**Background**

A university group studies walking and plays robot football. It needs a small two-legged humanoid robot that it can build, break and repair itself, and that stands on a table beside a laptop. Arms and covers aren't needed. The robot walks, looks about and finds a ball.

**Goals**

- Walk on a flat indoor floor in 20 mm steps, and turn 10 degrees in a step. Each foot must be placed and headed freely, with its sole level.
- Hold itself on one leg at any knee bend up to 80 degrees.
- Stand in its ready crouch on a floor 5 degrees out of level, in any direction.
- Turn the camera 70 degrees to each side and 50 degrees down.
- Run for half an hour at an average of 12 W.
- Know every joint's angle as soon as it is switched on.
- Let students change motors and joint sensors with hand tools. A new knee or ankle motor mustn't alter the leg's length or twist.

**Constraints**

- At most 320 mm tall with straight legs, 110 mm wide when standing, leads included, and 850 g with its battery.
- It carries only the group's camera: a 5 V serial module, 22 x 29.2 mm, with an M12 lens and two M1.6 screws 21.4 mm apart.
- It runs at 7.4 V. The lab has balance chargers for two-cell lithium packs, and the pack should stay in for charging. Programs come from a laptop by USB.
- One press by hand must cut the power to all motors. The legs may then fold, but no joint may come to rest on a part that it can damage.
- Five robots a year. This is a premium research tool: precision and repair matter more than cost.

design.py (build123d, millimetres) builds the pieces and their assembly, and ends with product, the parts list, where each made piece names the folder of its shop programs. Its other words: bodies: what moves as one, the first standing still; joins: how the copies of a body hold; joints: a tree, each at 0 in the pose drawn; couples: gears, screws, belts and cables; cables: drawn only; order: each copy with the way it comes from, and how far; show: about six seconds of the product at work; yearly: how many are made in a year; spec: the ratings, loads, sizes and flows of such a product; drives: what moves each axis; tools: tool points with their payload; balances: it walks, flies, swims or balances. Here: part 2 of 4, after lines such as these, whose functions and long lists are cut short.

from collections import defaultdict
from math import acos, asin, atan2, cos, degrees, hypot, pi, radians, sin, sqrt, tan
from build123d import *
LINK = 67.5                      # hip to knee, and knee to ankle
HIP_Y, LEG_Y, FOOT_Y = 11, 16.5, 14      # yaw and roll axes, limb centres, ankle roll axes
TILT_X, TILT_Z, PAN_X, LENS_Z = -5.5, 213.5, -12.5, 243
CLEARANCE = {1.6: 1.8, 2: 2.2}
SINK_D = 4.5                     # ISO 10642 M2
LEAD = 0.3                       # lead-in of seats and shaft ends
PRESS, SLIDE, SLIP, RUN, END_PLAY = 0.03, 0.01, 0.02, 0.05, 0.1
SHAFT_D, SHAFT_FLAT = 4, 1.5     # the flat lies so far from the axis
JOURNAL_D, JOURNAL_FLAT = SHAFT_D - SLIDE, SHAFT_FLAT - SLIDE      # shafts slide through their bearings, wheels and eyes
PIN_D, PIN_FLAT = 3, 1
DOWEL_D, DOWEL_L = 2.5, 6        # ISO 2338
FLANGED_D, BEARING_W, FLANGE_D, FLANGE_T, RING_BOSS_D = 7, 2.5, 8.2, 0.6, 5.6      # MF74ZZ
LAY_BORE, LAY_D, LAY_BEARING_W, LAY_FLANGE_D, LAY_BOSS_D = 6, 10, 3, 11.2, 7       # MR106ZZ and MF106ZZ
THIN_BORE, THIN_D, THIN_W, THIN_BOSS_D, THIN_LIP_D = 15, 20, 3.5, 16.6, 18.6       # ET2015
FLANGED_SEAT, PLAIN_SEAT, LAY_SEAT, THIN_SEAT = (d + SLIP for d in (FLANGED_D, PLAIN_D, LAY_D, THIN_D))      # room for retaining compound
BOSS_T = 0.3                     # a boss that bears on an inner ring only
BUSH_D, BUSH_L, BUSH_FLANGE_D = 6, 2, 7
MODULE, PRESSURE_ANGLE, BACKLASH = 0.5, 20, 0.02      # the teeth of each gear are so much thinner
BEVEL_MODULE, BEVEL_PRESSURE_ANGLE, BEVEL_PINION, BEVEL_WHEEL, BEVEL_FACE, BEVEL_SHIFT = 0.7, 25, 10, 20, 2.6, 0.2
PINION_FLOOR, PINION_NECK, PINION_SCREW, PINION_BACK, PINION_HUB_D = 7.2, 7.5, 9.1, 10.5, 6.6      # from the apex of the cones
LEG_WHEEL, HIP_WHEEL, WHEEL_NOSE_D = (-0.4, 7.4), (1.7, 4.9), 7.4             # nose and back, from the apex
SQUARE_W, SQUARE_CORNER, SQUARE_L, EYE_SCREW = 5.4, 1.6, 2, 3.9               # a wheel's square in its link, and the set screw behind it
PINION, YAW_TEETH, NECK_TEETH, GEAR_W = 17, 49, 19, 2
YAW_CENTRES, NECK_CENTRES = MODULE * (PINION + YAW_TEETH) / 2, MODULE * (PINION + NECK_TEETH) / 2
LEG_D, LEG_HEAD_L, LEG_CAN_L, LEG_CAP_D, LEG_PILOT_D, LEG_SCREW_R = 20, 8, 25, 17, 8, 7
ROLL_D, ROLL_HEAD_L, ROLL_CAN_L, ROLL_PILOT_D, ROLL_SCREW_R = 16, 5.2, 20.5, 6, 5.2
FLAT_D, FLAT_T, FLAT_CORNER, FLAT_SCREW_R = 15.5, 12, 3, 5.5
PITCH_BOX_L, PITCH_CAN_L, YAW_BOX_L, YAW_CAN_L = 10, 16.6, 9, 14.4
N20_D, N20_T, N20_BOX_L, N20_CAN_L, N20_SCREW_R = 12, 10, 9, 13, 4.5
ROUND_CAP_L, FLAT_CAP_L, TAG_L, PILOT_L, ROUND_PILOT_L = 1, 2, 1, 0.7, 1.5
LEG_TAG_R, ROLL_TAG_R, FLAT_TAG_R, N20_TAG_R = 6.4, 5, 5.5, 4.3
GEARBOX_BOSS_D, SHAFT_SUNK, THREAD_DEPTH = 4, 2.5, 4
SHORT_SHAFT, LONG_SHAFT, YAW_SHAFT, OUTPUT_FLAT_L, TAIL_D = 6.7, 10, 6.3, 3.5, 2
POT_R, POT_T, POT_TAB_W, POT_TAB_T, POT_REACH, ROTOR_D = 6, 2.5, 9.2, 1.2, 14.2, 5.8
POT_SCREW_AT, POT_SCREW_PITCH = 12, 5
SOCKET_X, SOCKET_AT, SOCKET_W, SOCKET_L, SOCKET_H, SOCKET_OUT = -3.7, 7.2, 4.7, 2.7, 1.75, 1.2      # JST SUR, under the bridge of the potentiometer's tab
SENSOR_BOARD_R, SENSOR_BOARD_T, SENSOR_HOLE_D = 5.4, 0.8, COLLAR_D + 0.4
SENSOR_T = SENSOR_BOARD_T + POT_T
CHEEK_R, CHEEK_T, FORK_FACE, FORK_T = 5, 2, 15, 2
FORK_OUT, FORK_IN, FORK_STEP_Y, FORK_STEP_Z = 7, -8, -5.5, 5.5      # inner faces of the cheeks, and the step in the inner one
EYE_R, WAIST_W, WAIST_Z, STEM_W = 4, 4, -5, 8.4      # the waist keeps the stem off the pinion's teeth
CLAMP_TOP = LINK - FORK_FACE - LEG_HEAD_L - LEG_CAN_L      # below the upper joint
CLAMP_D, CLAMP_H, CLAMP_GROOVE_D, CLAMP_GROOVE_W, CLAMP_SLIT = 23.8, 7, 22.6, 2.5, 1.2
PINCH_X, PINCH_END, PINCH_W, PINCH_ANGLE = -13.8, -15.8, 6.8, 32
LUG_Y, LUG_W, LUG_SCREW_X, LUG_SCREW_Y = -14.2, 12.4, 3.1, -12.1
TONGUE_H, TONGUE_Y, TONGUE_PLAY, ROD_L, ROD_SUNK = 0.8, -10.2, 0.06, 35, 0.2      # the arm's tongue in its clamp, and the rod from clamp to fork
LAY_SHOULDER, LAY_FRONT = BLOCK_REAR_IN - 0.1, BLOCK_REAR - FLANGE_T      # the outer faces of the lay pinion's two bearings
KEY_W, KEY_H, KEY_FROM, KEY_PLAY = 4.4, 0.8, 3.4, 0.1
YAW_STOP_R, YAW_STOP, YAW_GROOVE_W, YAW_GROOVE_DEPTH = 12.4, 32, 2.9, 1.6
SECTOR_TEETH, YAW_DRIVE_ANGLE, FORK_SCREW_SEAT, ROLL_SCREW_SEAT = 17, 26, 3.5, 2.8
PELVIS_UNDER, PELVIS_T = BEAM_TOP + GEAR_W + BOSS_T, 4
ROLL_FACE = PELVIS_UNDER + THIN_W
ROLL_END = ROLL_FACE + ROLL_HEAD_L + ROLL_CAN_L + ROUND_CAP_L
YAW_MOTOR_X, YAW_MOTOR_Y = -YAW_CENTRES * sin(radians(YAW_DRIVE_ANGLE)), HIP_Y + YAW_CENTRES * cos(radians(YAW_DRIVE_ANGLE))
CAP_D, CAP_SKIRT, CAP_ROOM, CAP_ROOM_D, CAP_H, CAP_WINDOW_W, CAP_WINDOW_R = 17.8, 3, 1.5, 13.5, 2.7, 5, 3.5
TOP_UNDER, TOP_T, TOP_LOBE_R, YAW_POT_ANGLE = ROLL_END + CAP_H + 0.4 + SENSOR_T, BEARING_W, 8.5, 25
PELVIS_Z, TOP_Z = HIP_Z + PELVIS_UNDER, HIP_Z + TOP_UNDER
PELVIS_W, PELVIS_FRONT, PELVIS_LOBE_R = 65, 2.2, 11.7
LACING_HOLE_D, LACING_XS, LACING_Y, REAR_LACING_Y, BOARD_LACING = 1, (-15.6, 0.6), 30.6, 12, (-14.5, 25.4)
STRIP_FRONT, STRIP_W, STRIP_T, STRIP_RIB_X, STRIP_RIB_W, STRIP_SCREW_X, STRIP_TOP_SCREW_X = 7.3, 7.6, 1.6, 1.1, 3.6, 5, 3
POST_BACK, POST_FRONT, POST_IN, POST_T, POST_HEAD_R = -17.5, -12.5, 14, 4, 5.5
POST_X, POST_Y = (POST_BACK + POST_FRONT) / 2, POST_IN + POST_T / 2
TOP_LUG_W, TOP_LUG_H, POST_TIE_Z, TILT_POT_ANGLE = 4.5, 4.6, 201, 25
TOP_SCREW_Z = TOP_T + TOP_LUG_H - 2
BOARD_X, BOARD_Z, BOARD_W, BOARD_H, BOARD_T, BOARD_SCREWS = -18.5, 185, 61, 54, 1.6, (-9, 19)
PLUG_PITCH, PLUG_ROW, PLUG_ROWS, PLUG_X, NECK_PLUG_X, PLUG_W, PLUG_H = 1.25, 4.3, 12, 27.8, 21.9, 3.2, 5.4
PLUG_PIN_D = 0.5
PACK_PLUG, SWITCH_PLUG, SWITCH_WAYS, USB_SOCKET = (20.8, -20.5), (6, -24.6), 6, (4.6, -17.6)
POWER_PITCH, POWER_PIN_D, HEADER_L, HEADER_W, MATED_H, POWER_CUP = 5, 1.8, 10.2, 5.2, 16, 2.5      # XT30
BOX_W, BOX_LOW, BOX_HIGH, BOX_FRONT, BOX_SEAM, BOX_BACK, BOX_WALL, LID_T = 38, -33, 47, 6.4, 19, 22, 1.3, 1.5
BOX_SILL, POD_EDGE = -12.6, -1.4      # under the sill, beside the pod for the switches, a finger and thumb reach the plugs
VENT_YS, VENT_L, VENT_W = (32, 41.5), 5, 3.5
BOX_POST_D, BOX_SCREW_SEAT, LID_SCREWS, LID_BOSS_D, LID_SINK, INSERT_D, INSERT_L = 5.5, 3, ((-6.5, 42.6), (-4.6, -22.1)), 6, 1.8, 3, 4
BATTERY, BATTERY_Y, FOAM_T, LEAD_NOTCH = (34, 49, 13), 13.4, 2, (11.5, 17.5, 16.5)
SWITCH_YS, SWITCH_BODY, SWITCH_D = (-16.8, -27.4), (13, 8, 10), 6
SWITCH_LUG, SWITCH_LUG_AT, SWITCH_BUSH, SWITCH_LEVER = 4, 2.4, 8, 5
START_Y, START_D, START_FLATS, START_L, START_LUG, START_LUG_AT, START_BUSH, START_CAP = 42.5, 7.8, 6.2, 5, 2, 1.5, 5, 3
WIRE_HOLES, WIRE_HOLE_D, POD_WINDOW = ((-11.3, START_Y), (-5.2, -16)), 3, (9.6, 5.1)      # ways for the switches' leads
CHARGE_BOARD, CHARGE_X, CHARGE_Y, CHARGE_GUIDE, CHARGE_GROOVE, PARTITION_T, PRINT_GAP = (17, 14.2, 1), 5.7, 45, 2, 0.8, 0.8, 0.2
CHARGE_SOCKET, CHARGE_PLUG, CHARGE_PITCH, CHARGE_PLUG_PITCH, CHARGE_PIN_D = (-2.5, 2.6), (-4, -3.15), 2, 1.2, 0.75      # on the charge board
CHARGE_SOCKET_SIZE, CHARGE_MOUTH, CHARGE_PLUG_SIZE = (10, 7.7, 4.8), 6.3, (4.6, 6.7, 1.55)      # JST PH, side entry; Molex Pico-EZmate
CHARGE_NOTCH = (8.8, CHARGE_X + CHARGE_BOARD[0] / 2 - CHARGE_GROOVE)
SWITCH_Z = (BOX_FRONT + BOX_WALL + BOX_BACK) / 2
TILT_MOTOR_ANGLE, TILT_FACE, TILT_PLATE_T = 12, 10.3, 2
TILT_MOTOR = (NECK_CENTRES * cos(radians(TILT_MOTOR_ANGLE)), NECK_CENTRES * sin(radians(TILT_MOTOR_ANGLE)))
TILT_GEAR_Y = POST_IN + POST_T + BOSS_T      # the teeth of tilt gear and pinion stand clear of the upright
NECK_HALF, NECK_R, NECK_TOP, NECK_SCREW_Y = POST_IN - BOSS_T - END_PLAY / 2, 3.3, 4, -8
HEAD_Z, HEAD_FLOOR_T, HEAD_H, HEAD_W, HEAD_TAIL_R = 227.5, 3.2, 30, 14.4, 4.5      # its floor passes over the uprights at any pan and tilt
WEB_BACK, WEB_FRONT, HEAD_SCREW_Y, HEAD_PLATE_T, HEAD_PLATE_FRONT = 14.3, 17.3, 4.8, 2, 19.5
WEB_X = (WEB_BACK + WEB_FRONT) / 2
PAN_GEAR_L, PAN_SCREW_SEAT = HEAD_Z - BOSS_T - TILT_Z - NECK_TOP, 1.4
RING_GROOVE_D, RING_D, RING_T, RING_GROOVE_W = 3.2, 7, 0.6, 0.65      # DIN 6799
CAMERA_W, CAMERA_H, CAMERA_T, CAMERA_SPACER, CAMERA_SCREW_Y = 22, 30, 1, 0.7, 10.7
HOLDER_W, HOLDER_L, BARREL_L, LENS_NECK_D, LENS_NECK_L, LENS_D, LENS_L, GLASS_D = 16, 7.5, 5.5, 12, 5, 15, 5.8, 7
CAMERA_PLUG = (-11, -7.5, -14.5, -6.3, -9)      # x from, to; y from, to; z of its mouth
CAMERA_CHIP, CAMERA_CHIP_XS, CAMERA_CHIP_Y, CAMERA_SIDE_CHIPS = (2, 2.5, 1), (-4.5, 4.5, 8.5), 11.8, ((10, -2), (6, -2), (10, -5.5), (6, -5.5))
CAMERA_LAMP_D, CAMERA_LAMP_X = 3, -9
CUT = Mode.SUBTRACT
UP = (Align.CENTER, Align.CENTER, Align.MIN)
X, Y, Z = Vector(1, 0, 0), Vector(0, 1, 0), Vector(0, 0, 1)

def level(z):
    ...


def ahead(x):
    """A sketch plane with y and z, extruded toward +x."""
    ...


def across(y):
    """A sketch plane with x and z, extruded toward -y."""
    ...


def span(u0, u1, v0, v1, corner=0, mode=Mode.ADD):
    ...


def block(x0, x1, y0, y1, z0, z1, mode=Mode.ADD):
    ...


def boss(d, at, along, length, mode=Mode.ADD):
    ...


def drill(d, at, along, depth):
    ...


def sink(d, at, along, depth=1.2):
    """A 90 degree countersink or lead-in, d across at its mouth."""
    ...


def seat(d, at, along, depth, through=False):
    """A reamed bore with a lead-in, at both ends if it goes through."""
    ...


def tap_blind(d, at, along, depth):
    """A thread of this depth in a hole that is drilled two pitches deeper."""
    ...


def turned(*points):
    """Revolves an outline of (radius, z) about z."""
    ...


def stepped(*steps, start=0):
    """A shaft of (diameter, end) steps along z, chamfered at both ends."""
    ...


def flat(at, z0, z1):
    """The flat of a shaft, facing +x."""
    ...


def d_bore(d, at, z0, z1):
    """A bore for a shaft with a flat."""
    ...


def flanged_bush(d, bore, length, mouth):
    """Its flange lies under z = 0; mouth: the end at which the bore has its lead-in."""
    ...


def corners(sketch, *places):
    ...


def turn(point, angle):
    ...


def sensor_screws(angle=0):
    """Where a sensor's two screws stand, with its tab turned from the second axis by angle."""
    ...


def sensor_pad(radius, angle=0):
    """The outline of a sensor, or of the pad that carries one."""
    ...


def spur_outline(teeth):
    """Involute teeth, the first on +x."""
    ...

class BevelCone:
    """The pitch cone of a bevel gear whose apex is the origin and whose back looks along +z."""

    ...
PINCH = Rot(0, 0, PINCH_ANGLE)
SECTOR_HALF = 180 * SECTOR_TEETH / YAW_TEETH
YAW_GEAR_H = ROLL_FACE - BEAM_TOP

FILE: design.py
def make_yaw_gear(finished=True):
    """A sector wheel whose neck runs in the pelvis bearing; it is screwed between the hip fork and the roll motor."""
    reach = MODULE * YAW_TEETH
    with BuildPart() as gear:
        with BuildSketch() as sector:
            Polygon((0, 0), turn((reach, 0), -SECTOR_HALF), (2 * reach, 0), turn((reach, 0), SECTOR_HALF), align=None)
            Circle(THIN_BOSS_D / 2)
            fillet([v for v in sector.vertices() if abs(hypot(v.X, v.Y) - THIN_BOSS_D / 2) < 0.01 and v.X > 0], 2.2)
            if finished:
                add(spur_outline(YAW_TEETH), mode=Mode.INTERSECT)
            else:
                Circle(MODULE * (YAW_TEETH + 2) / 2, mode=Mode.INTERSECT)
        extrude(amount=GEAR_W)
        stepped((THIN_BOSS_D, GEAR_W + BOSS_T), (THIN_BORE - SLIDE, YAW_GEAR_H), start=GEAR_W - 1)
        block(-(KEY_W + KEY_PLAY) / 2, (KEY_W + KEY_PLAY) / 2, -reach, reach, 0, KEY_H + 0.2, CUT)
        if finished:
            seat(ROLL_PILOT_D, (0, 0, YAW_GEAR_H), -Z, YAW_GEAR_H)      # 16 mm gearhead face
        for k in (-1, 1):
            drill(CLEARANCE[1.6], (k * ROLL_SCREW_R, 0, 0), Z, YAW_GEAR_H)
            drill(3.2, (k * ROLL_SCREW_R, 0, 0), Z, ROLL_SCREW_SEAT)
            drill(CLEARANCE[1.6], (0, k * ROLL_SCREW_R, 0), Z, YAW_GEAR_H)
            drill(3.2, (0, k * ROLL_SCREW_R, YAW_GEAR_H), -Z, YAW_GEAR_H - FORK_SCREW_SEAT)
    return gear.part


CAP_SHOULDER = TOP_UNDER - ROLL_END - BOSS_T      # it stays clear of the top bearing, which only guides
CAP_STEPS = [(CAP_D, CAP_H), (SHAFT_D - SLIP, CAP_SHOULDER), (PIN_D - SLIDE, TOP_UNDER - ROLL_END + BEARING_W)]

CAP_TURN = Rot(0, 0, 180)      # its flat looks toward the sensor's tab, so that the wiper stays on its track


def make_yaw_cap():
    with BuildPart() as cap:
        stepped(*CAP_STEPS, start=-CAP_SKIRT)
        seat(ROLL_D + 2 * SLIP, (0, 0, -CAP_SKIRT), Z, CAP_SKIRT)
        drill(CAP_ROOM_D, (0, 0, 0), Z, CAP_ROOM)
        with BuildSketch():      # windows over the motor's two tags
            for k in (-1, 1):
                span(k * CAP_WINDOW_R, k * CAP_D, -CAP_WINDOW_W / 2, CAP_WINDOW_W / 2, 1.6)
        extrude(amount=CAP_H, mode=CUT)
        flat(JOURNAL_FLAT, CAP_H + BOSS_T, CAP_SHOULDER)
    return cap.part


# ================================================================ trunk
def make_pelvis():
    with BuildPart() as pelvis:
        with BuildSketch() as outline:
            span(POST_BACK, PELVIS_FRONT, -PELVIS_W / 2, PELVIS_W / 2, 3)
            span(0, STRIP_FRONT, -HIP_Y, HIP_Y)
            with Locations((0, HIP_Y), (0, -HIP_Y)):
                Circle(PELVIS_LOBE_R)
            fillet([v for v in outline.vertices() if abs(v.X - PELVIS_FRONT) < 0.01 and abs(v.Y) < HIP_Y + PELVIS_LOBE_R], 2.2)
        extrude(amount=PELVIS_T)
        drill(CLEARANCE[2], (STRIP_SCREW_X, 0, 0), Z, PELVIS_T)
        for s in (-1, 1):
            seat(THIN_SEAT, (0, s * HIP_Y, 0), Z, THIN_W)      # ET2015
            drill(THIN_LIP_D, (0, s * HIP_Y, 0), Z, PELVIS_T)
            with BuildSketch():      # the ends of this groove stop the yaw, well before the sector leaves its pinion
                SlotArc(CenterArc((0, s * HIP_Y), YAW_STOP_R, 180 - YAW_STOP, 2 * YAW_STOP, mode=Mode.PRIVATE), YAW_GROOVE_W)
            extrude(amount=YAW_GROOVE_DEPTH, mode=CUT)
            for x, y in (*((x, LACING_Y) for x in LACING_XS), (LACING_XS[0], REAR_LACING_Y)):
                seat(LACING_HOLE_D, (x, s * y, 0), Z, PELVIS_T, through=True)
            drill(CLEARANCE[2], (POST_X, s * POST_Y, 0), Z, PELVIS_T)
            drill(GEARBOX_BOSS_D, (YAW_MOTOR_X, s * YAW_MOTOR_Y, 0), Z, PELVIS_T)      # flat gearbox face
            for k in (-1, 1):
                at = (YAW_MOTOR_X + k * FLAT_SCREW_R, s * YAW_MOTOR_Y, 0)
                drill(CLEARANCE[2], at, Z, PELVIS_T)
                sink(SINK_D, at, Z)
    return pelvis.part


def make_top_plate():
    with BuildPart() as plate:
        with BuildSketch() as outline:
            span(POST_BACK, 0, -POST_IN, POST_IN)
            span(0, STRIP_FRONT - STRIP_T, -HIP_Y, HIP_Y)
            Polygon((POST_FRONT + 1, POST_IN), (POST_FRONT + 1, -POST_IN), (-3.5, -HIP_Y - 7.7), (-3.5, HIP_Y + 7.7), align=None)
            with Locations((0, HIP_Y), (0, -HIP_Y)):
                Circle(TOP_LOBE_R)
        extrude(amount=TOP_T)
        drill(CLEARANCE[2], (STRIP_TOP_SCREW_X, 0, 0), Z, TOP_T)
        sink(SINK_D, (STRIP_TOP_SCREW_X, 0, TOP_T), -Z)
        for s in (-1, 1):
            block(POST_BACK, POST_FRONT - 1, s * POST_IN, s * (POST_IN - TOP_LUG_W), TOP_T, TOP_T + TOP_LUG_H)
            drill(1.6, (POST_X - 0.5, s * POST_IN, TOP_SCREW_Z), -s * Y, TOP_LUG_W)
            seat(PLAIN_SEAT, (0, s * HIP_Y, TOP_T), -Z, TOP_T, through=True)
            for x, y in sensor_screws(90 + YAW_POT_ANGLE):
                drill(1.6, (x, s * (HIP_Y + y), 0), Z, TOP_T)
    return plate.part


STRIP_L = TOP_UNDER - PELVIS_UNDER - PELVIS_T


def make_front_strip():
    with BuildPart() as strip:
        with BuildSketch():
            span(STRIP_FRONT - STRIP_T, STRIP_FRONT, -STRIP_W / 2, STRIP_W / 2)
            span(STRIP_RIB_X, STRIP_FRONT, -STRIP_RIB_W / 2, STRIP_RIB_W / 2)
        extrude(amount=STRIP_L)
        block(STRIP_FRONT - STRIP_T, STRIP_FRONT, -STRIP_W / 2, STRIP_W / 2, STRIP_L, STRIP_L + TOP_T)      # lip over the top plate's edge
        tap_blind(2, (STRIP_SCREW_X, 0, 0), Z, 4.7)
        tap_blind(2, (STRIP_TOP_SCREW_X, 0, STRIP_L), -Z, 4.7)
    return strip.part


def make_upright():
    """x and z as in the robot; y = 0 is its middle plane."""
    foot = PELVIS_Z + PELVIS_T
    with BuildPart() as upright:
        with BuildSketch(across(0)) as outline:
            span(POST_BACK, POST_FRONT, foot, TILT_Z + 2)
            span(POST_FRONT, TILT_X, TILT_Z - POST_HEAD_R, TILT_Z + 2)
            with Locations((TILT_X, TILT_Z)):
                add(sensor_pad(POST_HEAD_R, 90 - TILT_POT_ANGLE))
            fillet(corners(outline, (POST_FRONT, TILT_Z - POST_HEAD_R)), 2.2)
            for y in BOARD_SCREWS:      # pads for the board
                span(BOARD_X, POST_BACK, BOARD_Z + y - 2, BOARD_Z + y + 2)
        extrude(amount=POST_T / 2, both=True)
        seat(BUSH_D, (TILT_X, -POST_T / 2, TILT_Z), Y, POST_T, through=True)
        for x, z in sensor_screws(90 - TILT_POT_ANGLE):
            drill(1.6, (TILT_X + x, -POST_T / 2, TILT_Z + z), Y, POST_T)
        for d, z in ((CLEARANCE[1.6], TOP_Z + TOP_SCREW_Z), (1.6, POST_TIE_Z)):
            drill(d, (POST_X - 0.5, -POST_T / 2, z), Y, POST_T)
        for y in BOARD_SCREWS:
            drill(1.6, (BOARD_X, 0, BOARD_Z + y), X, POST_FRONT - BOARD_X)
        tap_blind(2, (POST_X, 0, foot), Z, 4.7)
    return upright.part


BOARD_HOLES = [(s * POST_Y, y) for s in (-1, 1) for y in BOARD_SCREWS]
SIDES = {"left": 1, "right": -1}
LEG_AXES = ("hip yaw", "hip roll", "hip pitch", "knee", "ankle pitch", "ankle roll")
ROWS = [PLUG_ROW * ((PLUG_ROWS - 1) / 2 - k) for k in range(PLUG_ROWS)]
# Each axis has a two-way motor plug and a three-way sensor plug: (x, y) of both on the board.
PLUGS = {f"{side} {axis}": ((-s * PLUG_X, ROWS[2 * k]), (-s * PLUG_X, ROWS[2 * k + 1])) for side, s in SIDES.items() for k, axis in enumerate(LEG_AXES)}
PLUGS |= {"head tilt": ((NECK_PLUG_X, ROWS[1]), (NECK_PLUG_X, ROWS[0])), "head pan": ((-NECK_PLUG_X, ROWS[9]), (-NECK_PLUG_X, ROWS[8]))}
CAMERA_SOCKET = (-NECK_PLUG_X, (ROWS[10] + ROWS[11]) / 2)


def plug_pins(ways, pitch=PLUG_PITCH):
    return [pitch * (k - (ways - 1) / 2) for k in range(ways)]


def make_control_board():
    with BuildPart() as board:
        with BuildSketch():
            RectangleRounded(BOARD_W, BOARD_H, 1)
            with Locations(*BOARD_HOLES):
                Circle(CLEARANCE[1.6] / 2, mode=CUT)
            pins = [(x + u, y) for pair in PLUGS.values() for ways, (x, y) in zip((2, 3), pair) for u in plug_pins(ways)]
            pins += [(CAMERA_SOCKET[0], CAMERA_SOCKET[1] + u) for u in plug_pins(4)] + [(SWITCH_PLUG[0] + u, SWITCH_PLUG[1]) for u in plug_pins(SWITCH_WAYS)]
            with Locations(*pins):
                Circle(PLUG_PIN_D / 2, mode=CUT)
            with Locations(PACK_PLUG), GridLocations(0, POWER_PITCH, 1, 2):      # its pins pass beside the upright
                Circle(POWER_PIN_D / 2, mode=CUT)
            with Locations(BOARD_LACING):
                Circle(LACING_HOLE_D / 2, mode=CUT)
        extrude(amount=BOARD_T)
    return board.part


def make_sensor_board():
    with BuildPart() as board:
        extrude(sensor_pad(SENSOR_BOARD_R), SENSOR_BOARD_T)
        drill(SENSOR_HOLE_D, (0, 0, 0), Z, SENSOR_BOARD_T)
        for x, y in sensor_screws():
            drill(CLEARANCE[1.6], (x, y, 0), Z, SENSOR_BOARD_T)
    return board.part


def make_charge_board():
    """It fuses the pack's charge leads on their way to the socket; y points to the lid."""
    with BuildPart() as board:
        with BuildSketch():
            RectangleRounded(*CHARGE_BOARD[:2], 1)
            with Locations(CHARGE_SOCKET), GridLocations(CHARGE_PITCH, 0, 4, 1):
                Circle(CHARGE_PIN_D / 2, mode=CUT)
        extrude(amount=CHARGE_BOARD[2])
    return board.part


BOX_FLOOR = BOX_FRONT + BOX_WALL
PACK_STOP = BATTERY_Y + BATTERY[1] / 2 + 0.3
BOX_INSIDE = BOX_W / 2 - BOX_WALL


def box_outline():
    with BuildSketch() as outline:
        span(-BOX_W / 2, BOX_W / 2, BOX_SILL, BOX_HIGH, 1.5)
        span(-BOX_W / 2, POD_EDGE, BOX_LOW, 0, 1.5)
    return outline.sketch


def box_rooms():
    """The battery's room and the switches' pod, less the bosses of the lid's screws, the partition that stops the pack, and the guides of the charge board."""
    (width, _, thick), (boss_x, _) = CHARGE_BOARD, LID_SCREWS[0]
    left, right = (CHARGE_X + k * (width / 2 - CHARGE_GROOVE) for k in (-1, 1))
    with BuildSketch() as rooms:
        span(-BOX_INSIDE, BOX_INSIDE, BOX_SILL + BOX_WALL, BOX_HIGH - BOX_WALL)
        span(-BOX_INSIDE, POD_EDGE - BOX_WALL, BOX_LOW + BOX_WALL, BOX_SILL)
        with Locations(LID_SCREWS[1]):
            Rectangle(LID_BOSS_D, LID_BOSS_D + 0.4, mode=CUT)
        span(-BOX_INSIDE, right, PACK_STOP, PACK_STOP + PARTITION_T, mode=CUT)
        span(boss_x - LID_BOSS_D / 2, left, PACK_STOP, BOX_HIGH, mode=CUT)
        span(right, right + CHARGE_GUIDE, PACK_STOP, BOX_HIGH, mode=CUT)
        with Locations((CHARGE_X, CHARGE_Y - thick / 2)):
            Rectangle(width + 2 * PRINT_GAP, thick + 2 * PRINT_GAP)
    return rooms.sketch


def make_battery_box():
    with BuildPart() as box:
        extrude(level(BOX_FRONT) * box_outline(), BOX_SEAM - BOX_FRONT)
        fillet(box.edges().group_by(Axis.Z)[0], 1.2)
        chamfer(box.edges().group_by(Axis.Z)[-1], 0.3)
        for x, y in BOARD_HOLES:
            boss(BOX_POST_D, (x, y, 0), Z, BOX_FLOOR)
        extrude(level(BOX_FLOOR) * box_rooms(), BOX_SEAM - BOX_FLOOR, mode=CUT)
        for y in VENT_YS:
            block(BOX_INSIDE, BOX_W / 2, y - VENT_L / 2, y + VENT_L / 2, BOX_FLOOR + 0.5, BOX_FLOOR + 0.5 + VENT_W, CUT)
        for x, y in BOARD_HOLES:
            drill(2, (x, y, 0), Z, BOX_FLOOR)
            drill(3.4, (x, y, BOX_SCREW_SEAT), Z, BOX_FLOOR - BOX_SCREW_SEAT)
        for x, y in LID_SCREWS:
            drill(INSERT_D, (x, y, BOX_SEAM), -Z, INSERT_L + 1)
        (x, y), (width, height) = LID_SCREWS[1], POD_WINDOW      # way for the switches' leads and plug, under the boss and out of the pod
        block(x - LID_BOSS_D / 2, POD_EDGE, y - width / 2, y + width / 2, BOX_FLOOR, BOX_FLOOR + height, CUT)
        for x, y in WIRE_HOLES:      # the start button's leads pass under the pack's room
            seat(WIRE_HOLE_D, (x, y, BOX_FRONT), Z, BOX_WALL)
        block(*LEAD_NOTCH[:2], BOX_SILL, BOX_SILL + BOX_WALL, LEAD_NOTCH[2], BOX_SEAM, CUT)      # way for the pack's leads
        with BuildSketch(ahead(-BOX_W / 2)):      # the switches and the start button drop into slots
            with Locations(*((y, BOX_SEAM) for y in (*SWITCH_YS, START_Y))):
                SlotCenterToCenter(2 * (BOX_SEAM - SWITCH_Z), SWITCH_D + 0.3, rotation=90)
        extrude(amount=BOX_WALL, mode=CUT)
    return box.part


def make_battery_lid():
    """A shallow tray; z = 0 is its seam."""
    depth = BOX_BACK - BOX_SEAM
    with BuildPart() as lid:
        extrude(box_outline(), depth + LID_T)
        chamfer(lid.edges().group_by(Axis.Z)[-1], 0.5)
        chamfer(lid.edges().group_by(Axis.Z)[0], 0.3)
        extrude(box_rooms(), depth, mode=CUT)
        for x, y in LID_SCREWS:
            drill(2.4, (x, y, 0), Z, depth)
            drill(4.4, (x, y, depth + LID_T), -Z, LID_SINK)
        for x, y, k in ((BOX_INSIDE, BOX_HIGH - BOX_WALL, -1), (POD_EDGE - BOX_WALL, BOX_LOW + BOX_WALL, 1)):      # pegs that locate it in two corners
            block(x - 2.3, x, y, y + k * 2.3, 0, depth)
            block(x - 2, x - 0.3, y + k * 0.3, y + k * 2.3, -1.5, 0)
        width, _, height = CHARGE_SOCKET_SIZE
        block(*CHARGE_NOTCH, PACK_STOP, PACK_STOP + PARTITION_T, 0, depth, CUT)      # way for the charge leads
        with Locations((CHARGE_X + CHARGE_SOCKET[0], CHARGE_Y - CHARGE_BOARD[2] - height / 2, depth)):      # window for the charge socket
            Box(width + 2 * PRINT_GAP, height + 2 * PRINT_GAP, LID_T, align=UP, mode=CUT)
    return lid.part


def make_battery_foam():
    with BuildPart() as foam:
        with BuildSketch():
            RectangleRounded(BATTERY[0] - 10, BATTERY[1] - 14, 2)
        extrude(amount=FOAM_T)
    return foam.part


# ================================================================ neck and head
def make_neck_bracket():
    x, z = TILT_MOTOR
    with BuildPart() as neck:
        block(-NECK_R, NECK_R, -NECK_HALF, NECK_HALF, -NECK_R, NECK_TOP)
        with BuildSketch(level(-NECK_R)):      # tail that holds the pan post
            span(PAN_X - TILT_X, 0, -NECK_R, NECK_R)
            with Locations((PAN_X - TILT_X, 0)):
                Circle(NECK_R)
        extrude(amount=NECK_R + NECK_TOP)
        with BuildSketch(across(TILT_FACE + TILT_PLATE_T)):
            span(0, x, -NECK_R, NECK_TOP)
            with Locations((x, z)):
                RectangleRounded(N20_T, N20_D + 1, 2.5)
        extrude(amount=TILT_PLATE_T)
        seat(SHAFT_D, (0, -NECK_HALF, 0), Y, 2 * NECK_HALF)
        seat(SHAFT_D, (PAN_X - TILT_X, 0, NECK_TOP), -Z, NECK_R + NECK_TOP)
        drill(2, (0, NECK_SCREW_Y, 0), Z, NECK_TOP)
        drill(GEARBOX_BOSS_D, (x, TILT_FACE, z), Y, TILT_PLATE_T)      # N20 face
        for k in (-1, 1):
            drill(CLEARANCE[1.6], (x, TILT_FACE, z + k * N20_SCREW_R), Y, TILT_PLATE_T)
    return neck.part


TILT_SHAFT_L = POST_IN + POST_T + SENSOR_T + TILT_GEAR_Y + GEAR_W
TILT_FLAT_AT = POST_IN + POST_T + SENSOR_T + NECK_SCREW_Y


def make_tilt_shaft():
    with BuildPart() as shaft:
        stepped((SHAFT_D - RUN, TILT_SHAFT_L))
        flat(JOURNAL_FLAT, 0, SENSOR_T)
        flat(JOURNAL_FLAT, TILT_FLAT_AT - 2.5, TILT_FLAT_AT + 2.5)
    return shaft.part


def hub_gear(hub_d, hub_l, shoulder_d=0):
    """A neck gear that stands still; its teeth lie on z = 0, its hub below."""
    with BuildPart() as gear:
        extrude(spur_outline(NECK_TEETH), GEAR_W)
        turned((0, 0), (hub_d / 2, 0), (hub_d / 2, LEAD - hub_l), (hub_d / 2 - LEAD, -hub_l), (0, -hub_l))
        if shoulder_d:
            boss(shoulder_d, (0, 0, 0), -Z, BOSS_T)
        seat(SHAFT_D, (0, 0, -hub_l), Z, hub_l + GEAR_W, through=True)
    return gear.part


def make_tilt_gear():
    return hub_gear(BUSH_D + PRESS, POST_T + 2 * BOSS_T, BUSH_FLANGE_D)      # its hub is the left bush of the tilt shaft


def make_pan_gear():
    return hub_gear(2 * NECK_R, PAN_GEAR_L - GEAR_W)


def make_neck_bush():
    with BuildPart() as bush:
        flanged_bush(BUSH_D + PRESS, SHAFT_D, BUSH_L, BUSH_L)
    return bush.part


PAN_POST_START = -PAN_GEAR_L - NECK_TOP - NECK_R
PAN_POST_TOP = BOSS_T + HEAD_H + HEAD_PLATE_T + SENSOR_T
PAN_GROOVE = BOSS_T + HEAD_FLOOR_T + END_PLAY
PAN_POST_STEPS = [(SHAFT_D + PRESS, 0), (SHAFT_D - RUN, PAN_GROOVE), (RING_GROOVE_D, PAN_GROOVE + RING_GROOVE_W), (SHAFT_D - RUN, PAN_POST_TOP)]
PAN_POST_FLAT = (PAN_POST_TOP - SENSOR_T, PAN_POST_TOP)


def make_pan_post():
    """The head slides on to it, and a retaining ring keeps it there."""
    with BuildPart() as post:
        stepped(*PAN_POST_STEPS, start=PAN_POST_START)
        flat(JOURNAL_FLAT, *PAN_POST_FLAT)
    return post.part


def make_head_frame():
    with BuildPart() as head:
        with BuildSketch():
            Circle(HEAD_TAIL_R)
            Polygon((0, -HEAD_TAIL_R), (HEAD_TAIL_R + 1, -HEAD_W / 2), (WEB_FRONT, -HEAD_W / 2), (WEB_FRONT, HEAD_W / 2),
                    (HEAD_TAIL_R + 1, HEAD_W / 2), (0, HEAD_TAIL_R), align=None)
        extrude(amount=HEAD_FLOOR_T)
        block(WEB_BACK, WEB_FRONT, -HEAD_W / 2, HEAD_W / 2, 0, HEAD_H)
        seat(BUSH_D, (0, 0, 0), Z, HEAD_FLOOR_T)
        drill(GEARBOX_BOSS_D, (NECK_CENTRES, 0, 0), Z, HEAD_FLOOR_T)      # N20 face
        for k in (-1, 1):
            drill(CLEARANCE[1.6], (NECK_CENTRES, k * N20_SCREW_R, 0), Z, HEAD_FLOOR_T)
            drill(3.4, (NECK_CENTRES, k * N20_SCREW_R, 0), Z, PAN_SCREW_SEAT)
            drill(1.6, (WEB_FRONT, 0, LENS_Z - HEAD_Z + k * CAMERA_SCREW_Y), -X, WEB_FRONT - WEB_BACK)
            tap_blind(1.6, (WEB_X, k * HEAD_SCREW_Y, HEAD_H), -Z, 3.6)
    return head.part


def make_head_plate():
    with BuildPart() as plate:
        with BuildSketch() as outline:
            Circle(HEAD_TAIL_R + 0.5)
            Polygon((0, -HEAD_TAIL_R - 0.5), (WEB_BACK, -HEAD_W / 2), (WEB_BACK + 1, -CAMERA_W / 2), (HEAD_PLATE_FRONT, -CAMERA_W / 2),
                    (HEAD_PLATE_FRONT, CAMERA_W / 2), (WEB_BACK + 1, CAMERA_W / 2), (WEB_BACK, HEAD_W / 2), (0, HEAD_TAIL_R + 0.5), align=None)
            fillet(corners(outline, (WEB_BACK, -HEAD_W / 2), (WEB_BACK, HEAD_W / 2)), 2.2)
            fillet(outline.vertices().group_by(Axis.X)[-1], 1)
        extrude(amount=HEAD_PLATE_T)
        seat(BUSH_D, (0, 0, 0), Z, HEAD_PLATE_T)
        for k in (-1, 1):
            drill(CLEARANCE[1.6], (WEB_X, k * HEAD_SCREW_Y, 0), Z, HEAD_PLATE_T)
        for x, y in sensor_screws(-90):
            drill(1.6, (x, y, 0), Z, HEAD_PLATE_T)
    return plate.part


# ================================================================ bought parts
def pinion_with(*hub):
    """hub: its outline behind the teeth, as (radius, z)."""
    cone = BevelCone(BEVEL_PINION, BEVEL_WHEEL, BEVEL_SHIFT)
    blank, back = cone.blank(0.1), hub[-1][1]
    turned((0, blank[0][1]), *blank, (blank[-1][0], PINION_NECK), *hub, (0, back))
    cone.cut_teeth()
    d_bore(SHAFT_D, SHAFT_FLAT, PINION_FLOOR, back)
    sink(SHAFT_D + 2 * LEAD, (0, 0, back), -Z)


def make_bevel_pinion():
    with BuildPart() as pinion:
        pinion_with((PINION_HUB_D / 2, PINION_NECK), (PINION_HUB_D / 2, PINION_BACK))
        drill(2, (SHAFT_FLAT, 0, PINION_SCREW), X, PINION_HUB_D / 2)
    return pinion.part


def make_lay_pinion():
    """Its hub is the journal of both bearings, so that the front one stands right behind the teeth."""
    journal, back = (LAY_BORE - SLIDE) / 2, -LAY_FRONT - END_PLAY
    with BuildPart() as pinion:
        pinion_with((LAY_BOSS_D / 2, PINION_NECK), (LAY_BOSS_D / 2, -LAY_SHOULDER), (journal, -LAY_SHOULDER), (journal, back - LEAD), (journal - LEAD, back))
    return pinion.part


def make_bevel_wheel(nose, back):
    """Its square is bonded into the link that it turns, on a mandrel through both bores; the shaft carries no torque."""
    cone = BevelCone(BEVEL_WHEEL, BEVEL_PINION, -BEVEL_SHIFT)
    blank, ring = cone.blank(0.25), RING_BOSS_D / 2
    hub = [(3.5, blank[-1][1]), (3.5, back - BOSS_T), (ring, back - BOSS_T)] if back > 5 else [(ring, blank[-1][1])]
    with BuildPart() as wheel:
        with BuildSketch(level(nose)):
            RectangleRounded(SQUARE_W, SQUARE_W, SQUARE_CORNER)
        extrude(amount=-SQUARE_L)
        chamfer(wheel.edges().group_by(Axis.Z)[0], LEAD)
        turned((0, nose), (WHEEL_NOSE_D / 2, nose), (WHEEL_NOSE_D / 2, blank[0][1]), *blank, *hub, (ring, back), (0, back))
        cone.cut_teeth()
        seat(SHAFT_D, (0, 0, back), -Z, back - nose + SQUARE_L, through=True)
    return wheel.part


def make_inner_ring(bore, outside, width):
    with BuildPart() as ring:
        Cylinder(outside / 2, width, align=UP)
        drill(bore, (0, 0, 0), Z, width)
    return ring.part


def make_outer_ring(shield, inside, outside, width, flange=0):
    """With its two shields; a flange lies on z = 0."""
    rim = [(flange / 2, 0), (flange / 2, FLANGE_T), (outside / 2, FLANGE_T)] if flange else [(outside / 2, 0)]
    with BuildPart() as ring:
        turned((shield / 2, 0.2), (inside / 2, 0.2), (inside / 2, 0), *rim, (outside / 2, width), (inside / 2, width),
               (inside / 2, width - 0.2), (shield / 2, width - 0.2))
    return ring.part


def make_gearhead(d, length, pilot, screw_r, screw):
    with BuildPart() as head:
        boss(d, (0, 0, 0), -Z, length)
        boss(pilot, (0, 0, 0), Z, ROUND_PILOT_L)
        drill(SHAFT_D + RUN, (0, 0, ROUND_PILOT_L), -Z, ROUND_PILOT_L + SHAFT_SUNK)
        for k in (-1, 1):
            drill(screw, (k * screw_r, 0, 0), -Z, THREAD_DEPTH)
    return head.part

def make_gearbox(long, short, corner, length, screw_r, screw):
    """Three brass plates on posts, with the spur stages between them."""
    with BuildPart() as box:
        for z in (-1, -length * 0.62, -length):
            with BuildSketch(level(z)):
                RectangleRounded(long, short, corner)
            extrude(amount=1 if z == -1 else 0.7)
        for k in (-1, 1):
            boss(2.2, (k * (long / 2 - 1.2 - corner * 0.3), k * (short / 2 - 1.2 - corner * 0.3), 0), -Z, length)
            boss(screw + 1, (k * screw_r, 0, 0), -Z, 3)
            boss(short * 0.45, (-k * long * 0.2, k * short * 0.24, -length * 0.42), -Z, length * 0.15)
            boss(short * 0.45, (-k * long * 0.2, k * short * 0.24, -length * 0.7), -Z, length * 0.12)
            boss(1.5, (-k * long * 0.2, k * short * 0.24, 0), -Z, length)
        boss(short * 0.55, (0, 0, -1), -Z, 2.2)
        boss(GEARBOX_BOSS_D, (0, 0, 0), Z, PILOT_L)
        drill(PIN_D + RUN, (0, 0, PILOT_L), -Z, PILOT_L + SHAFT_SUNK)
        for k in (-1, 1):
            drill(screw, (k * screw_r, 0, 0), -Z, 3)
    return box.part


def can_outline(d, flats):
    with BuildSketch() as outline:
        Circle(d / 2)
        Rectangle(d + 1, flats, mode=Mode.INTERSECT)
    return outline.sketch


def make_can(d, flats, start, length):
    """A flat can is drawn with a round shoulder, and crimped on its brush cap."""
    with BuildPart() as can:
        extrude(level(-start) * can_outline(d, flats), -length)
        if flats < d:
            fillet(can.edges().group_by(Axis.Z)[-1], 0.6)
            for k in (-1, 1):
                block(k * (d / 2 - 0.5), k * d, -d / 10, d / 10, -start - length, 1.2 - start - length, CUT)
                block(-d / 10, d / 10, k * (flats / 2 - 0.3), k * d, -start - length, 1.2 - start - length, CUT)
    return can.part


def make_brush_cap(d, flats, start, length, tag_r):
    end = -start - length
    with BuildPart() as cap:
        extrude(level(-start) * can_outline(d, flats), -length)
        extrude(level(end) * can_outline(d - 1.6, flats - 1.6), 0.3, mode=CUT)      # a rim round its end
        boss(4, (0, 0, end + 0.3), -Z, 0.3 + TAG_L * 0.8)
        drill(TAIL_D, (0, 0, end), -Z, TAG_L)
        for k in (-1, 1):
            block(k * tag_r - 0.2, k * tag_r + 0.2, -0.75, 0.75, end + 0.3, end - TAG_L)
    return cap.part


def make_motor_tail():
    with BuildPart() as tail:
        stepped((TAIL_D, TAG_L))
    return tail.part


def make_output(d, flat_at, length, flat_l=OUTPUT_FLAT_L):
    with BuildPart() as shaft:
        stepped((d, length), start=-SHAFT_SUNK)
        flat(flat_at, length - flat_l, length)
    return shaft.part


def make_pot_body():
    with BuildPart() as body:
        extrude(sensor_pad(POT_R), POT_T)
        block(-POT_R, POT_R, POT_SCREW_AT - 1.8, POT_REACH, POT_TAB_T, POT_T, CUT)
        block(-POT_R, POT_R, SOCKET_AT - SOCKET_W / 2 - 0.1, SOCKET_AT + SOCKET_W / 2 + 0.1, 0, SOCKET_H + 0.05, CUT)      # bridge over the socket
        drill(ROTOR_D + RUN, (0, 0, 0), Z, POT_T)
        drill(ROTOR_D + 2 + RUN, (0, 0, 0.8), Z, 0.9)
        for x, y in sensor_screws():
            drill(CLEARANCE[1.6], (x, y, 0), Z, POT_T)
    return body.part


def make_pot_rotor():
    with BuildPart() as rotor:
        boss(ROTOR_D, (0, 0, 0.1), Z, POT_T)
        boss(ROTOR_D + 2, (0, 0, 0.85), Z, 0.8)      # wiper disc
        d_bore(JOURNAL_D, JOURNAL_FLAT, 0, POT_T + 0.1)      # a push fit, without play
        sink(JOURNAL_D + 2 * LEAD, (0, 0, 0.1), Z)
        sink(JOURNAL_D + 2 * LEAD, (0, 0, POT_T + 0.1), -Z)
    return rotor.part


def make_sensor_socket():
    """A side-entry header with its keyed plug in it; the mouth looks along -x."""
    with BuildPart() as socket:
        block(0, SOCKET_L, -SOCKET_W / 2, SOCKET_W / 2, 0, SOCKET_H)
        block(-SOCKET_OUT, 0, 0.3 - SOCKET_W / 2, SOCKET_W / 2 - 0.3, 0.2, SOCKET_H - 0.15)
    return socket.part


def make_camera_board():
    with BuildPart() as board:
        block(-CAMERA_W / 2, CAMERA_W / 2, -CAMERA_H / 2, CAMERA_H / 2 - 0.8, 0, CAMERA_T)
        for s in (-1, 1):      # regulator and coil on its back
            block(s * (HEAD_W / 2 + 0.4), s * CAMERA_W / 2, -5.5, 2, -7, 0)
            block(s * (HEAD_W / 2 + 0.4), s * CAMERA_W / 2, 4, 12, -7, 0)
        for k in (-1, 1):
            boss(4, (0, k * CAMERA_SCREW_Y, 0), -Z, CAMERA_SPACER)
            drill(CLEARANCE[1.6], (0, k * CAMERA_SCREW_Y, CAMERA_T), -Z, CAMERA_T + CAMERA_SPACER)
    return board.part


BARREL_AT = CAMERA_T + HOLDER_L
LENS_FRONT = BARREL_AT + BARREL_L + LENS_NECK_L + LENS_L


def make_camera_lens():
    """An M12 x 0.5 lens in its holder."""
    neck, rim = BARREL_AT + BARREL_L, LENS_FRONT - LENS_L
    with BuildPart() as lens:
        with BuildSketch(level(CAMERA_T)):
            RectangleRounded(HOLDER_W + 2, HOLDER_W + 2, 1.5)
        extrude(amount=HOLDER_L)
        turned((0, BARREL_AT), (HOLDER_W / 2, BARREL_AT), (HOLDER_W / 2, neck - 0.5), (HOLDER_W / 2 - 0.5, neck), (LENS_NECK_D / 2, neck),
               (LENS_NECK_D / 2, rim), (LENS_D / 2 - 0.5, rim + 1.5), (LENS_D / 2, rim + 2), (LENS_D / 2, LENS_FRONT), (LENS_D / 2 - 1.2, LENS_FRONT),
               (GLASS_D / 2, LENS_FRONT - 2), (GLASS_D / 2, LENS_FRONT - 3), (0, LENS_FRONT - 3))
        boss(3.5, (0, HOLDER_W / 2 - 0.5, BARREL_AT + BARREL_L / 2), Y, 1.5)      # boss of the focus lock
    return lens.part


def make_camera_glass():
    with BuildPart() as glass:
        with Locations((0, 0, LENS_FRONT - 8)):
            Sphere(6.8)
        boss(GLASS_D, (0, 0, LENS_FRONT - 3), Z, 3, Mode.INTERSECT)
    return glass.part


def make_camera_chip():
    with BuildPart() as chip:
        Box(*CAMERA_CHIP, align=UP)
    return chip.part


def make_camera_lamp():
    with BuildPart() as lamp:
        Cylinder(CAMERA_LAMP_D / 2, 2, align=UP)
        fillet(lamp.edges().group_by(Axis.Z)[-1], 1.2)
    return lamp.part


def make_camera_plug():
    with BuildPart() as plug:
        block(*CAMERA_PLUG, 0)
    return plug.part


def make_plug(ways):
    """A 1.25 mm PicoBlade header with its keyed plug in it."""
    long = PLUG_PITCH * (ways - 1) + 3
    with BuildPart() as plug:
        block(-long / 2, long / 2, -PLUG_W / 2, PLUG_W / 2, 0, 4.2)
        block(-long / 2 + 0.4, long / 2 - 0.4, -PLUG_W / 2 + 0.3, PLUG_W / 2 - 0.3, 4.2, PLUG_H)
        block(-long / 2, long / 2, -0.6, 0.6, PLUG_H - 0.6, PLUG_H)
        for x in plug_pins(ways):
            boss(PLUG_PIN_D - 0.1, (x, 0, 0), -Z, BOARD_T + 0.05)
            with Locations(Plane((x, 0, -BOARD_T - 0.05), z_dir=-Z)):      # solder fillet
                Cone(0.55, 0.25, 0.8, align=UP)
    return plug.part


def make_power_plug():
    """An upright XT30 header with its plug in it; the round end keys them."""
    with BuildPart() as plug:
        with BuildSketch() as outline:
            Rectangle(HEADER_W, HEADER_L)
            fillet(outline.vertices().group_by(Axis.Y)[-1], 2)
        extrude(amount=MATED_H)
        with Locations(*((0, k * POWER_PITCH / 2, MATED_H) for k in (-1, 1))):
            Cylinder(1.5, POWER_CUP, align=UP)
    return plug.part


def make_usb_socket():
    """Micro-B, upright."""
    with BuildPart() as socket:
        block(-3.75, 3.75, -1.25, 1.25, 0, 5)
        block(-3.45, 3.45, -0.95, 0.95, 1.5, 5, CUT)
        block(-2.5, 2.5, 0, 0.6, 1.5, 4.2)
    return socket.part


def make_start_button():
    """Its shoulder lies on z = 0, its M6 x 0.75 bush and cap above."""
    with BuildPart() as button:
        extrude(can_outline(START_D, START_FLATS), -START_L)
        boss(SWITCH_D, (0, 0, 0), Z, START_BUSH)
        boss(4.5, (0, 0, START_BUSH), Z, START_CAP)
        for k in (-1, 1):
            block(k * START_LUG_AT - 0.2, k * START_LUG_AT + 0.2, -0.6, 0.6, -START_L - START_LUG, -START_L)
    return button.part


def make_battery():
    with BuildPart() as pack:
        Box(*BATTERY, align=UP)
        fillet(pack.edges().filter_by(Axis.Y), 2)
    return pack.part


def make_switch(button):
    """Its shoulder lies on z = 0, its M6 x 0.75 bush and lever above."""
    long, short, deep = SWITCH_BODY
    with BuildPart() as switch:
        block(-long / 2, long / 2, -short / 2, short / 2, -deep, 0)
        for k in (-1, 1):
            block(k * SWITCH_LUG_AT - 0.4, k * SWITCH_LUG_AT + 0.4, -1, 1, -deep - SWITCH_LUG, -deep)
        boss(SWITCH_D, (0, 0, 0), Z, SWITCH_BUSH)
        boss(5 if button else 2.6, (0, 0, SWITCH_BUSH), Z, SWITCH_LEVER)
    return switch.part


def make_charge_socket():
    """A side-entry JST PH header, its pins on y = 0 and its mouth toward +y; the slot in its roof keys the charger's plug."""
    width, depth, height = CHARGE_SOCKET_SIZE
    with BuildPart() as socket:
        block(-width / 2, width / 2, CHARGE_MOUTH - depth, CHARGE_MOUTH, 0, height)
        block(0.5 - width / 2, width / 2 - 0.5, 1.5, CHARGE_MOUTH, 0.5, height - 0.5, CUT)
        block(-2.5, 2.5, 2.5, CHARGE_MOUTH, height - 0.5, height, CUT)
        for x in plug_pins(4, CHARGE_PITCH):
            boss(0.5, (x, 1.5, height / 2), Y, 3.3)
            boss(0.5, (x, 0, 0), -Z, CHARGE_BOARD[2] + 0.5)
    return socket.part


def make_charge_plug():
    """A Pico-EZmate header with the pack's keyed plug pressed into it from above; the leads leave toward +x."""
    with BuildPart() as plug:
        Box(*CHARGE_PLUG_SIZE, align=UP)
    return plug.part


def make_switch_nut():
    with BuildPart() as nut:
        with BuildSketch():
            RegularPolygon(4, 6, major_radius=False)
            Circle(SWITCH_D / 2, mode=CUT)
        extrude(amount=1.6)
    return nut.part


def make_dowel(length):
    with BuildPart() as dowel:
        stepped((DOWEL_D, length))
    return dowel.part


def make_retaining_ring():
    """Its gap looks along +x."""
    with BuildPart() as ring:
        with BuildSketch():
            Circle(RING_D / 2)
            Circle(RING_GROOVE_D / 2, mode=CUT)
            span(0, RING_D, -0.42 * RING_GROOVE_D, 0.42 * RING_GROOVE_D, mode=CUT)
        extrude(amount=RING_T)
    return ring.part


def make_lid_insert():
    with BuildPart() as insert:
        boss(INSERT_D, (0, 0, 0), -Z, INSERT_L)
        drill(2, (0, 0, 0), -Z, INSERT_L)
    return insert.part


HEADS = {("ISO4762", 1.6): (3, 1.6), ("ISO4762", 2): (3.8, 2), ("ISO7045", 1.6): (3.2, 1.3), ("ISO7045", 2): (4, 1.6)}
KEYS = {("ISO4762", 1.6): 1.5, ("ISO4762", 2): 1.5, ("ISO10642", 2): 1.3, ("ISO4026", 2): 0.9}


def make_screw(name):
    kind, size = name.split()
    d, length = map(float, size.lstrip("M").split("x"))
    head_d, head_h = HEADS.get((kind, d), (d, 0))
    tip = [(0, -length), (0.38 * d, -length), (d / 2, 0.12 * d - length)]
    head = {"ISO4762": [(d / 2, 0), (head_d / 2, 0), (head_d / 2, 0.9 * head_h), (head_d / 2 - 0.1 * head_h, head_h)],
            "ISO10642": [(d / 2, -(SINK_D - d) / 2), (SINK_D / 2, 0)],
            "ISO4026": [(d / 2, 0)]}.get(kind, [(d / 2, 0), (head_d / 2, 0), (head_d / 2, 0.45 * head_h), (0.44 * head_d, 0.78 * head_h), (0.31 * head_d, head_h)])
    with BuildPart() as screw:
        turned(*tip, *head, (0, head_h))
        with BuildSketch(level(head_h)):
            if (kind, d) in KEYS:
                RegularPolygon(KEYS[kind, d] / 2, 6, major_radius=False)
            else:
                Rectangle(head_d * 0.55, 0.4)
                Rectangle(0.4, head_d * 0.55)
        extrude(amount=-0.45 * d, mode=CUT)
    return screw.part


# ================================================================ places, fastenings and order of assembly
places, bodies = defaultdict(list), defaultdict(list, trunk=[])
joins, joints, couples, drives, order = [], [], [], [], []
sensors, motors = {}, {}      # by axis: the body that carries each, and its place
BEARINGS = {"Flanged": ("ball bearing MF74ZZ 4 x 7 x 2.5, flanged", 0.2), "Small": ("ball bearing MR63ZZ 3 x 6 x 2.5", 0.14),
            "Lay": ("ball bearing MR106ZZ 6 x 10 x 3", 0.3), "Flanged lay": ("ball bearing MF106ZZ 6 x 10 x 3, flanged", 0.33),
            "Yaw": ("ball bearing ET2015ZZ 15 x 20 x 3.5", 1.2)}      # name, and grams of a ring
SCREWS = {"Pan screw M1.6x3": "ISO7045 M1.6x3", "Pan screw M1.6x4": "ISO7045 M1.6x4", "Pan screw M1.6x5": "ISO7045 M1.6x5", "Pan screw M1.6x8": "ISO7045 M1.6x8",
          "Cap screw M1.6x5": "ISO4762 M1.6x5", "Cap screw M1.6x6": "ISO4762 M1.6x6", "Cap screw M1.6x8": "ISO4762 M1.6x8",
          "Cap screw M2x6": "ISO4762 M2x6", "Cap screw M2x8": "ISO4762 M2x8", "Cap screw M2x12": "ISO4762 M2x12",
          "Flat screw M2x5": "ISO10642 M2x5", "Flat screw M2x6": "ISO10642 M2x6",
          "Set screw M2x2": "ISO4026 M2x2", "Set screw M2x2.5": "ISO4026 M2x2.5", "Lid screw": "ISO7045 M2x6"}
# kind of gearmotor: the radius of its solder tags, and its length; the flat ones show the tail of their shaft
TAGS = {"Leg": (LEG_TAG_R, LEG_HEAD_L + LEG_CAN_L + ROUND_CAP_L), "Roll": (ROLL_TAG_R, ROLL_END - ROLL_FACE),
        "Pitch": (FLAT_TAG_R, PITCH_BOX_L + PITCH_CAN_L + FLAT_CAP_L), "Yaw": (FLAT_TAG_R, YAW_BOX_L + YAW_CAN_L + FLAT_CAP_L),
        "N20": (N20_TAG_R, N20_BOX_L + N20_CAN_L + FLAT_CAP_L)}
BRIGHT_TAILS = ("Pitch", "Yaw", "N20")


def frame(origin, z, x=None):
    return Plane(Vector(origin), x_dir=x, z_dir=z).location


def point(place, *at):
    return (place * Pos(*at)).position


def way(place, along=Z):
    return point(place, *along) - place.position


def put(piece, place, body):
    places[piece].append(place)
    bodies[body].append(name := f"{piece}-{len(places[piece])}")
    return name


def step(steps, copies, comes_from=None, travel=25):
    steps.append({"put": copies} if comes_from is None else {"put": copies, "from": list(comes_from), "travel": travel})


def on_bench(name, first, *more):
    """A small group that is built aside: its first copy, then (copies, the way they come from)."""
    steps = [{"put": [first]}]
    for copies, comes_from in more:
        step(steps, copies, comes_from, 12)
    order.append({"group": name, "steps": steps})
    return f"@{name}"


def screws(kind, on, spots, out, body, steps, travel=12):
    """Screws whose heads bear at these spots of the frame on, and look along out."""
    # In metal each is set with thread-locker, which no join names
    step(steps, [put(kind, on * frame(at, out), body) for at in spots], way(on, out), travel)


def bearing(kind, place, housing, outer_body, inner_body, steps, travel=3):
    """It goes in along its own +z, with retaining compound."""
    rings = [put(f"{kind} bearing outer ring", place, outer_body), put(f"{kind} bearing inner ring", place, inner_body)]
    joins.append([rings[0], housing, "glue"])
    step(steps, rings, -way(place), travel)


def gearmotor(kind, output, axis, place, shaft_place, body, shaft_body, tags_at=0):
    """Gearhead, motor, brush cap and output shaft of one bought unit; tags_at: the angle from its screws to its solder tags."""
    # On the round units "gearhead" is the black output stage; the first stages lie in the bright housing with the motor
    cap_place = place * Rot(0, 0, tags_at)
    motors[axis] = (body, cap_place, kind)
    tail = [put(f"{kind} motor tail", place * frame((0, 0, -TAGS[kind][1]), -Z), body)] if kind in BRIGHT_TAILS else []
    return [put(f"{kind} gearhead", place, body), put(f"{kind} motor", place, body), put(f"{kind} brush cap", cap_place, body), *tail, put(output, shaft_place, shaft_body)]


def sensor(axis, place, shaft_place, body, shaft_body, steps):
    """Board, socket and potentiometer are reflowed as one, and go on the face at place, the tab along its +y; the rotor takes the flat of the shaft."""
    above = place * Pos(0, 0, SENSOR_BOARD_T)
    board, socket, pot = put("Sensor board", place, body), put("Sensor socket", above * Pos(SOCKET_X, SOCKET_AT), body), put("Potentiometer", above, body)
    rotor = put("Potentiometer rotor", frame(above.position, way(place), way(shaft_place, X)), shaft_body)
    joins.extend([[pot, board, "solder"], [socket, board, "solder"]])
    step(steps, [on_bench(f"{axis} sensor", board, ([socket], way(place)), ([pot, rotor], way(place)))], way(place), 7)
    screws("Pan screw M1.6x4", above, [(x, y, POT_TAB_T) for x, y in sensor_screws()], Z, body, steps, 6)
    sensors[axis] = (body, place)


def meshed(place, teeth, mate, mate_teeth, bevel=False):
    """The place turned about its axis, by half a tooth at most, so that a gap faces the mate's tooth."""
    def contact(a, b):
        at = (a.inverse() * (b * Pos(0, 0, 1) if bevel else b)).position
        return atan2(at.Y, at.X) / (2 * pi)
    phase = contact(place, mate) * teeth + contact(mate, place) * mate_teeth
    return place * Rot(0, 0, (phase % 1 - 0.5) * 360 / teeth)


# A range is that of its own drive, from the pose as drawn; only toe-in ends just before the legs meet. They stand so close that the heels meet
# at 12 degrees of toe-out, or 6 with both legs together, and that one leg alone meets the other at 3 of inward roll; the controller keeps them apart, which a range can't say
def hinge(name, on, moves, at, axis, limits=None):
    joints.append({"name": name, "type": "hinge", "on": on, "moves": moves, "at": list(at), "axis": list(axis)} | ({"range": limits} if limits else {}))


def geared(name, on, place, drive, ratio, between):
    """A shaft that is a body of its own and follows a joint through a pair of gears."""
    hinge(name, on, name, place.position, way(place))
    couples.append({"follows": name, "drive": drive, "ratio": ratio, "between": between})


def driven(axis, unit, rated, peak, speed):
    drives.append({"joint": axis, "by": [unit[0], unit[-1]], "rated": rated, "peak": peak, "speed": speed, "brake": False})


def bevel_pinion(place, body, steps, travel):
    pinion = put("Bevel pinion", place, body)
    step(steps, [pinion], -way(place), travel)
    screws("Set screw M2x2", place, [(SHAFT_FLAT + 2, 0, PINION_SCREW)], X, body, steps, 3)
    return pinion


def bevel_wheel(piece, place, link, body, steps):
    """It is bonded into its link on the bench, so that the two go into their fork as one."""
    wheel = put(piece, place, body)
    joins.append([wheel, link, "glue"])
    step(steps, [wheel], way(place), 12)
    return wheel


def axle_in(piece, wheel_place, nose, shaft_place, comes_from, body, steps):
    """A shaft slides in up to its collar, and a set screw in the eye keeps it there."""
    step(steps, [put(piece, shaft_place, body)], comes_from)
    screws("Set screw M2x2.5", wheel_place, [(EYE_R, 0, nose - EYE_SCREW)], X, body, steps, 3)


def limb(axis, name, link, s, wheel_place, arm_kind, upper_wheel):
    """A thigh or shin, built aside: fork, bearings, gearmotor, pinion, clamp, arm and the upper joint's wheel. link: z along it from its lower joint, y outward."""
    arm_piece, arm_screw, screw_seat = arm_kind
    steps, rotor, below = [], f"{axis} motor", name.replace("shin", "ankle").replace("thigh", "shin")
    fork = put("Leg fork", link, name)
    step(steps, [fork])
    bearing("Flanged", link * frame((0, FORK_OUT - FLANGE_T, 0), Y), fork, name, below, steps)
    bearing("Flanged", link * frame((0, FORK_IN + FLANGE_T, 0), -Y), fork, name, below, steps)
    pinion_place = meshed(frame(link.position, way(link), way(link, X) * s), BEVEL_PINION, wheel_place, BEVEL_WHEEL, bevel=True)
    face = Pos(0, 0, FORK_FACE) * Rot(180, 0, 0)
    bush = put("Leg motor bush", link * face * Pos(0, 0, FORK_T), name)
    step(steps, [bush], way(link))
    unit = gearmotor("Leg", "Leg output shaft", axis, link * face, pinion_place * face, name, rotor)
    step(steps, unit, way(link))
    screws("Flat screw M2x5", link, [(k * LEG_SCREW_R, 0, FORK_FACE - FORK_T) for k in (-1, 1)], -Z, name, steps)
    pinion = bevel_pinion(pinion_place, rotor, steps, 6)
    ring = link * Pos(0, 0, LINK - CLAMP_TOP - CLAMP_H / 2) * Rot(0, 90 - 90 * s, 0)
    clamp, rod = put("Limb clamp", ring, name), put("Limb rod", link * Pos(0, LUG_SCREW_Y, LINK - CLAMP_TOP - TONGUE_H - ROD_SUNK - ROD_L), name)
    joins.extend([[bush, fork, "glue"], [rod, clamp, "press"], [clamp, unit[1], "clamp"]])
    step(steps, [on_bench(f"{name} clamp", clamp, ([rod], -way(link)))], way(link), 45)
    step(steps, [put("Limb shim", link * Pos(0, 0, LINK - CLAMP_TOP), name)], way(link))
    arm = put(arm_piece, link * Pos(0, 0, LINK), name)
    step(steps, [arm], way(link))
    screws(arm_screw, link, [(k * LUG_SCREW_X, LUG_SCREW_Y, LINK + screw_seat) for k in (-1, 1)], Z, name, steps)
    screws("Cap screw M2x6", ring * PINCH, [(PINCH_X, PINCH_W / 2, 0)], Y, name, steps)
    wheel = bevel_wheel(*upper_wheel, arm, name, steps)
    driven(axis, unit, 0.5, 0.8, 340)
    order.append({"group": name, "steps": steps})
    return (pinion, pinion_place), wheel
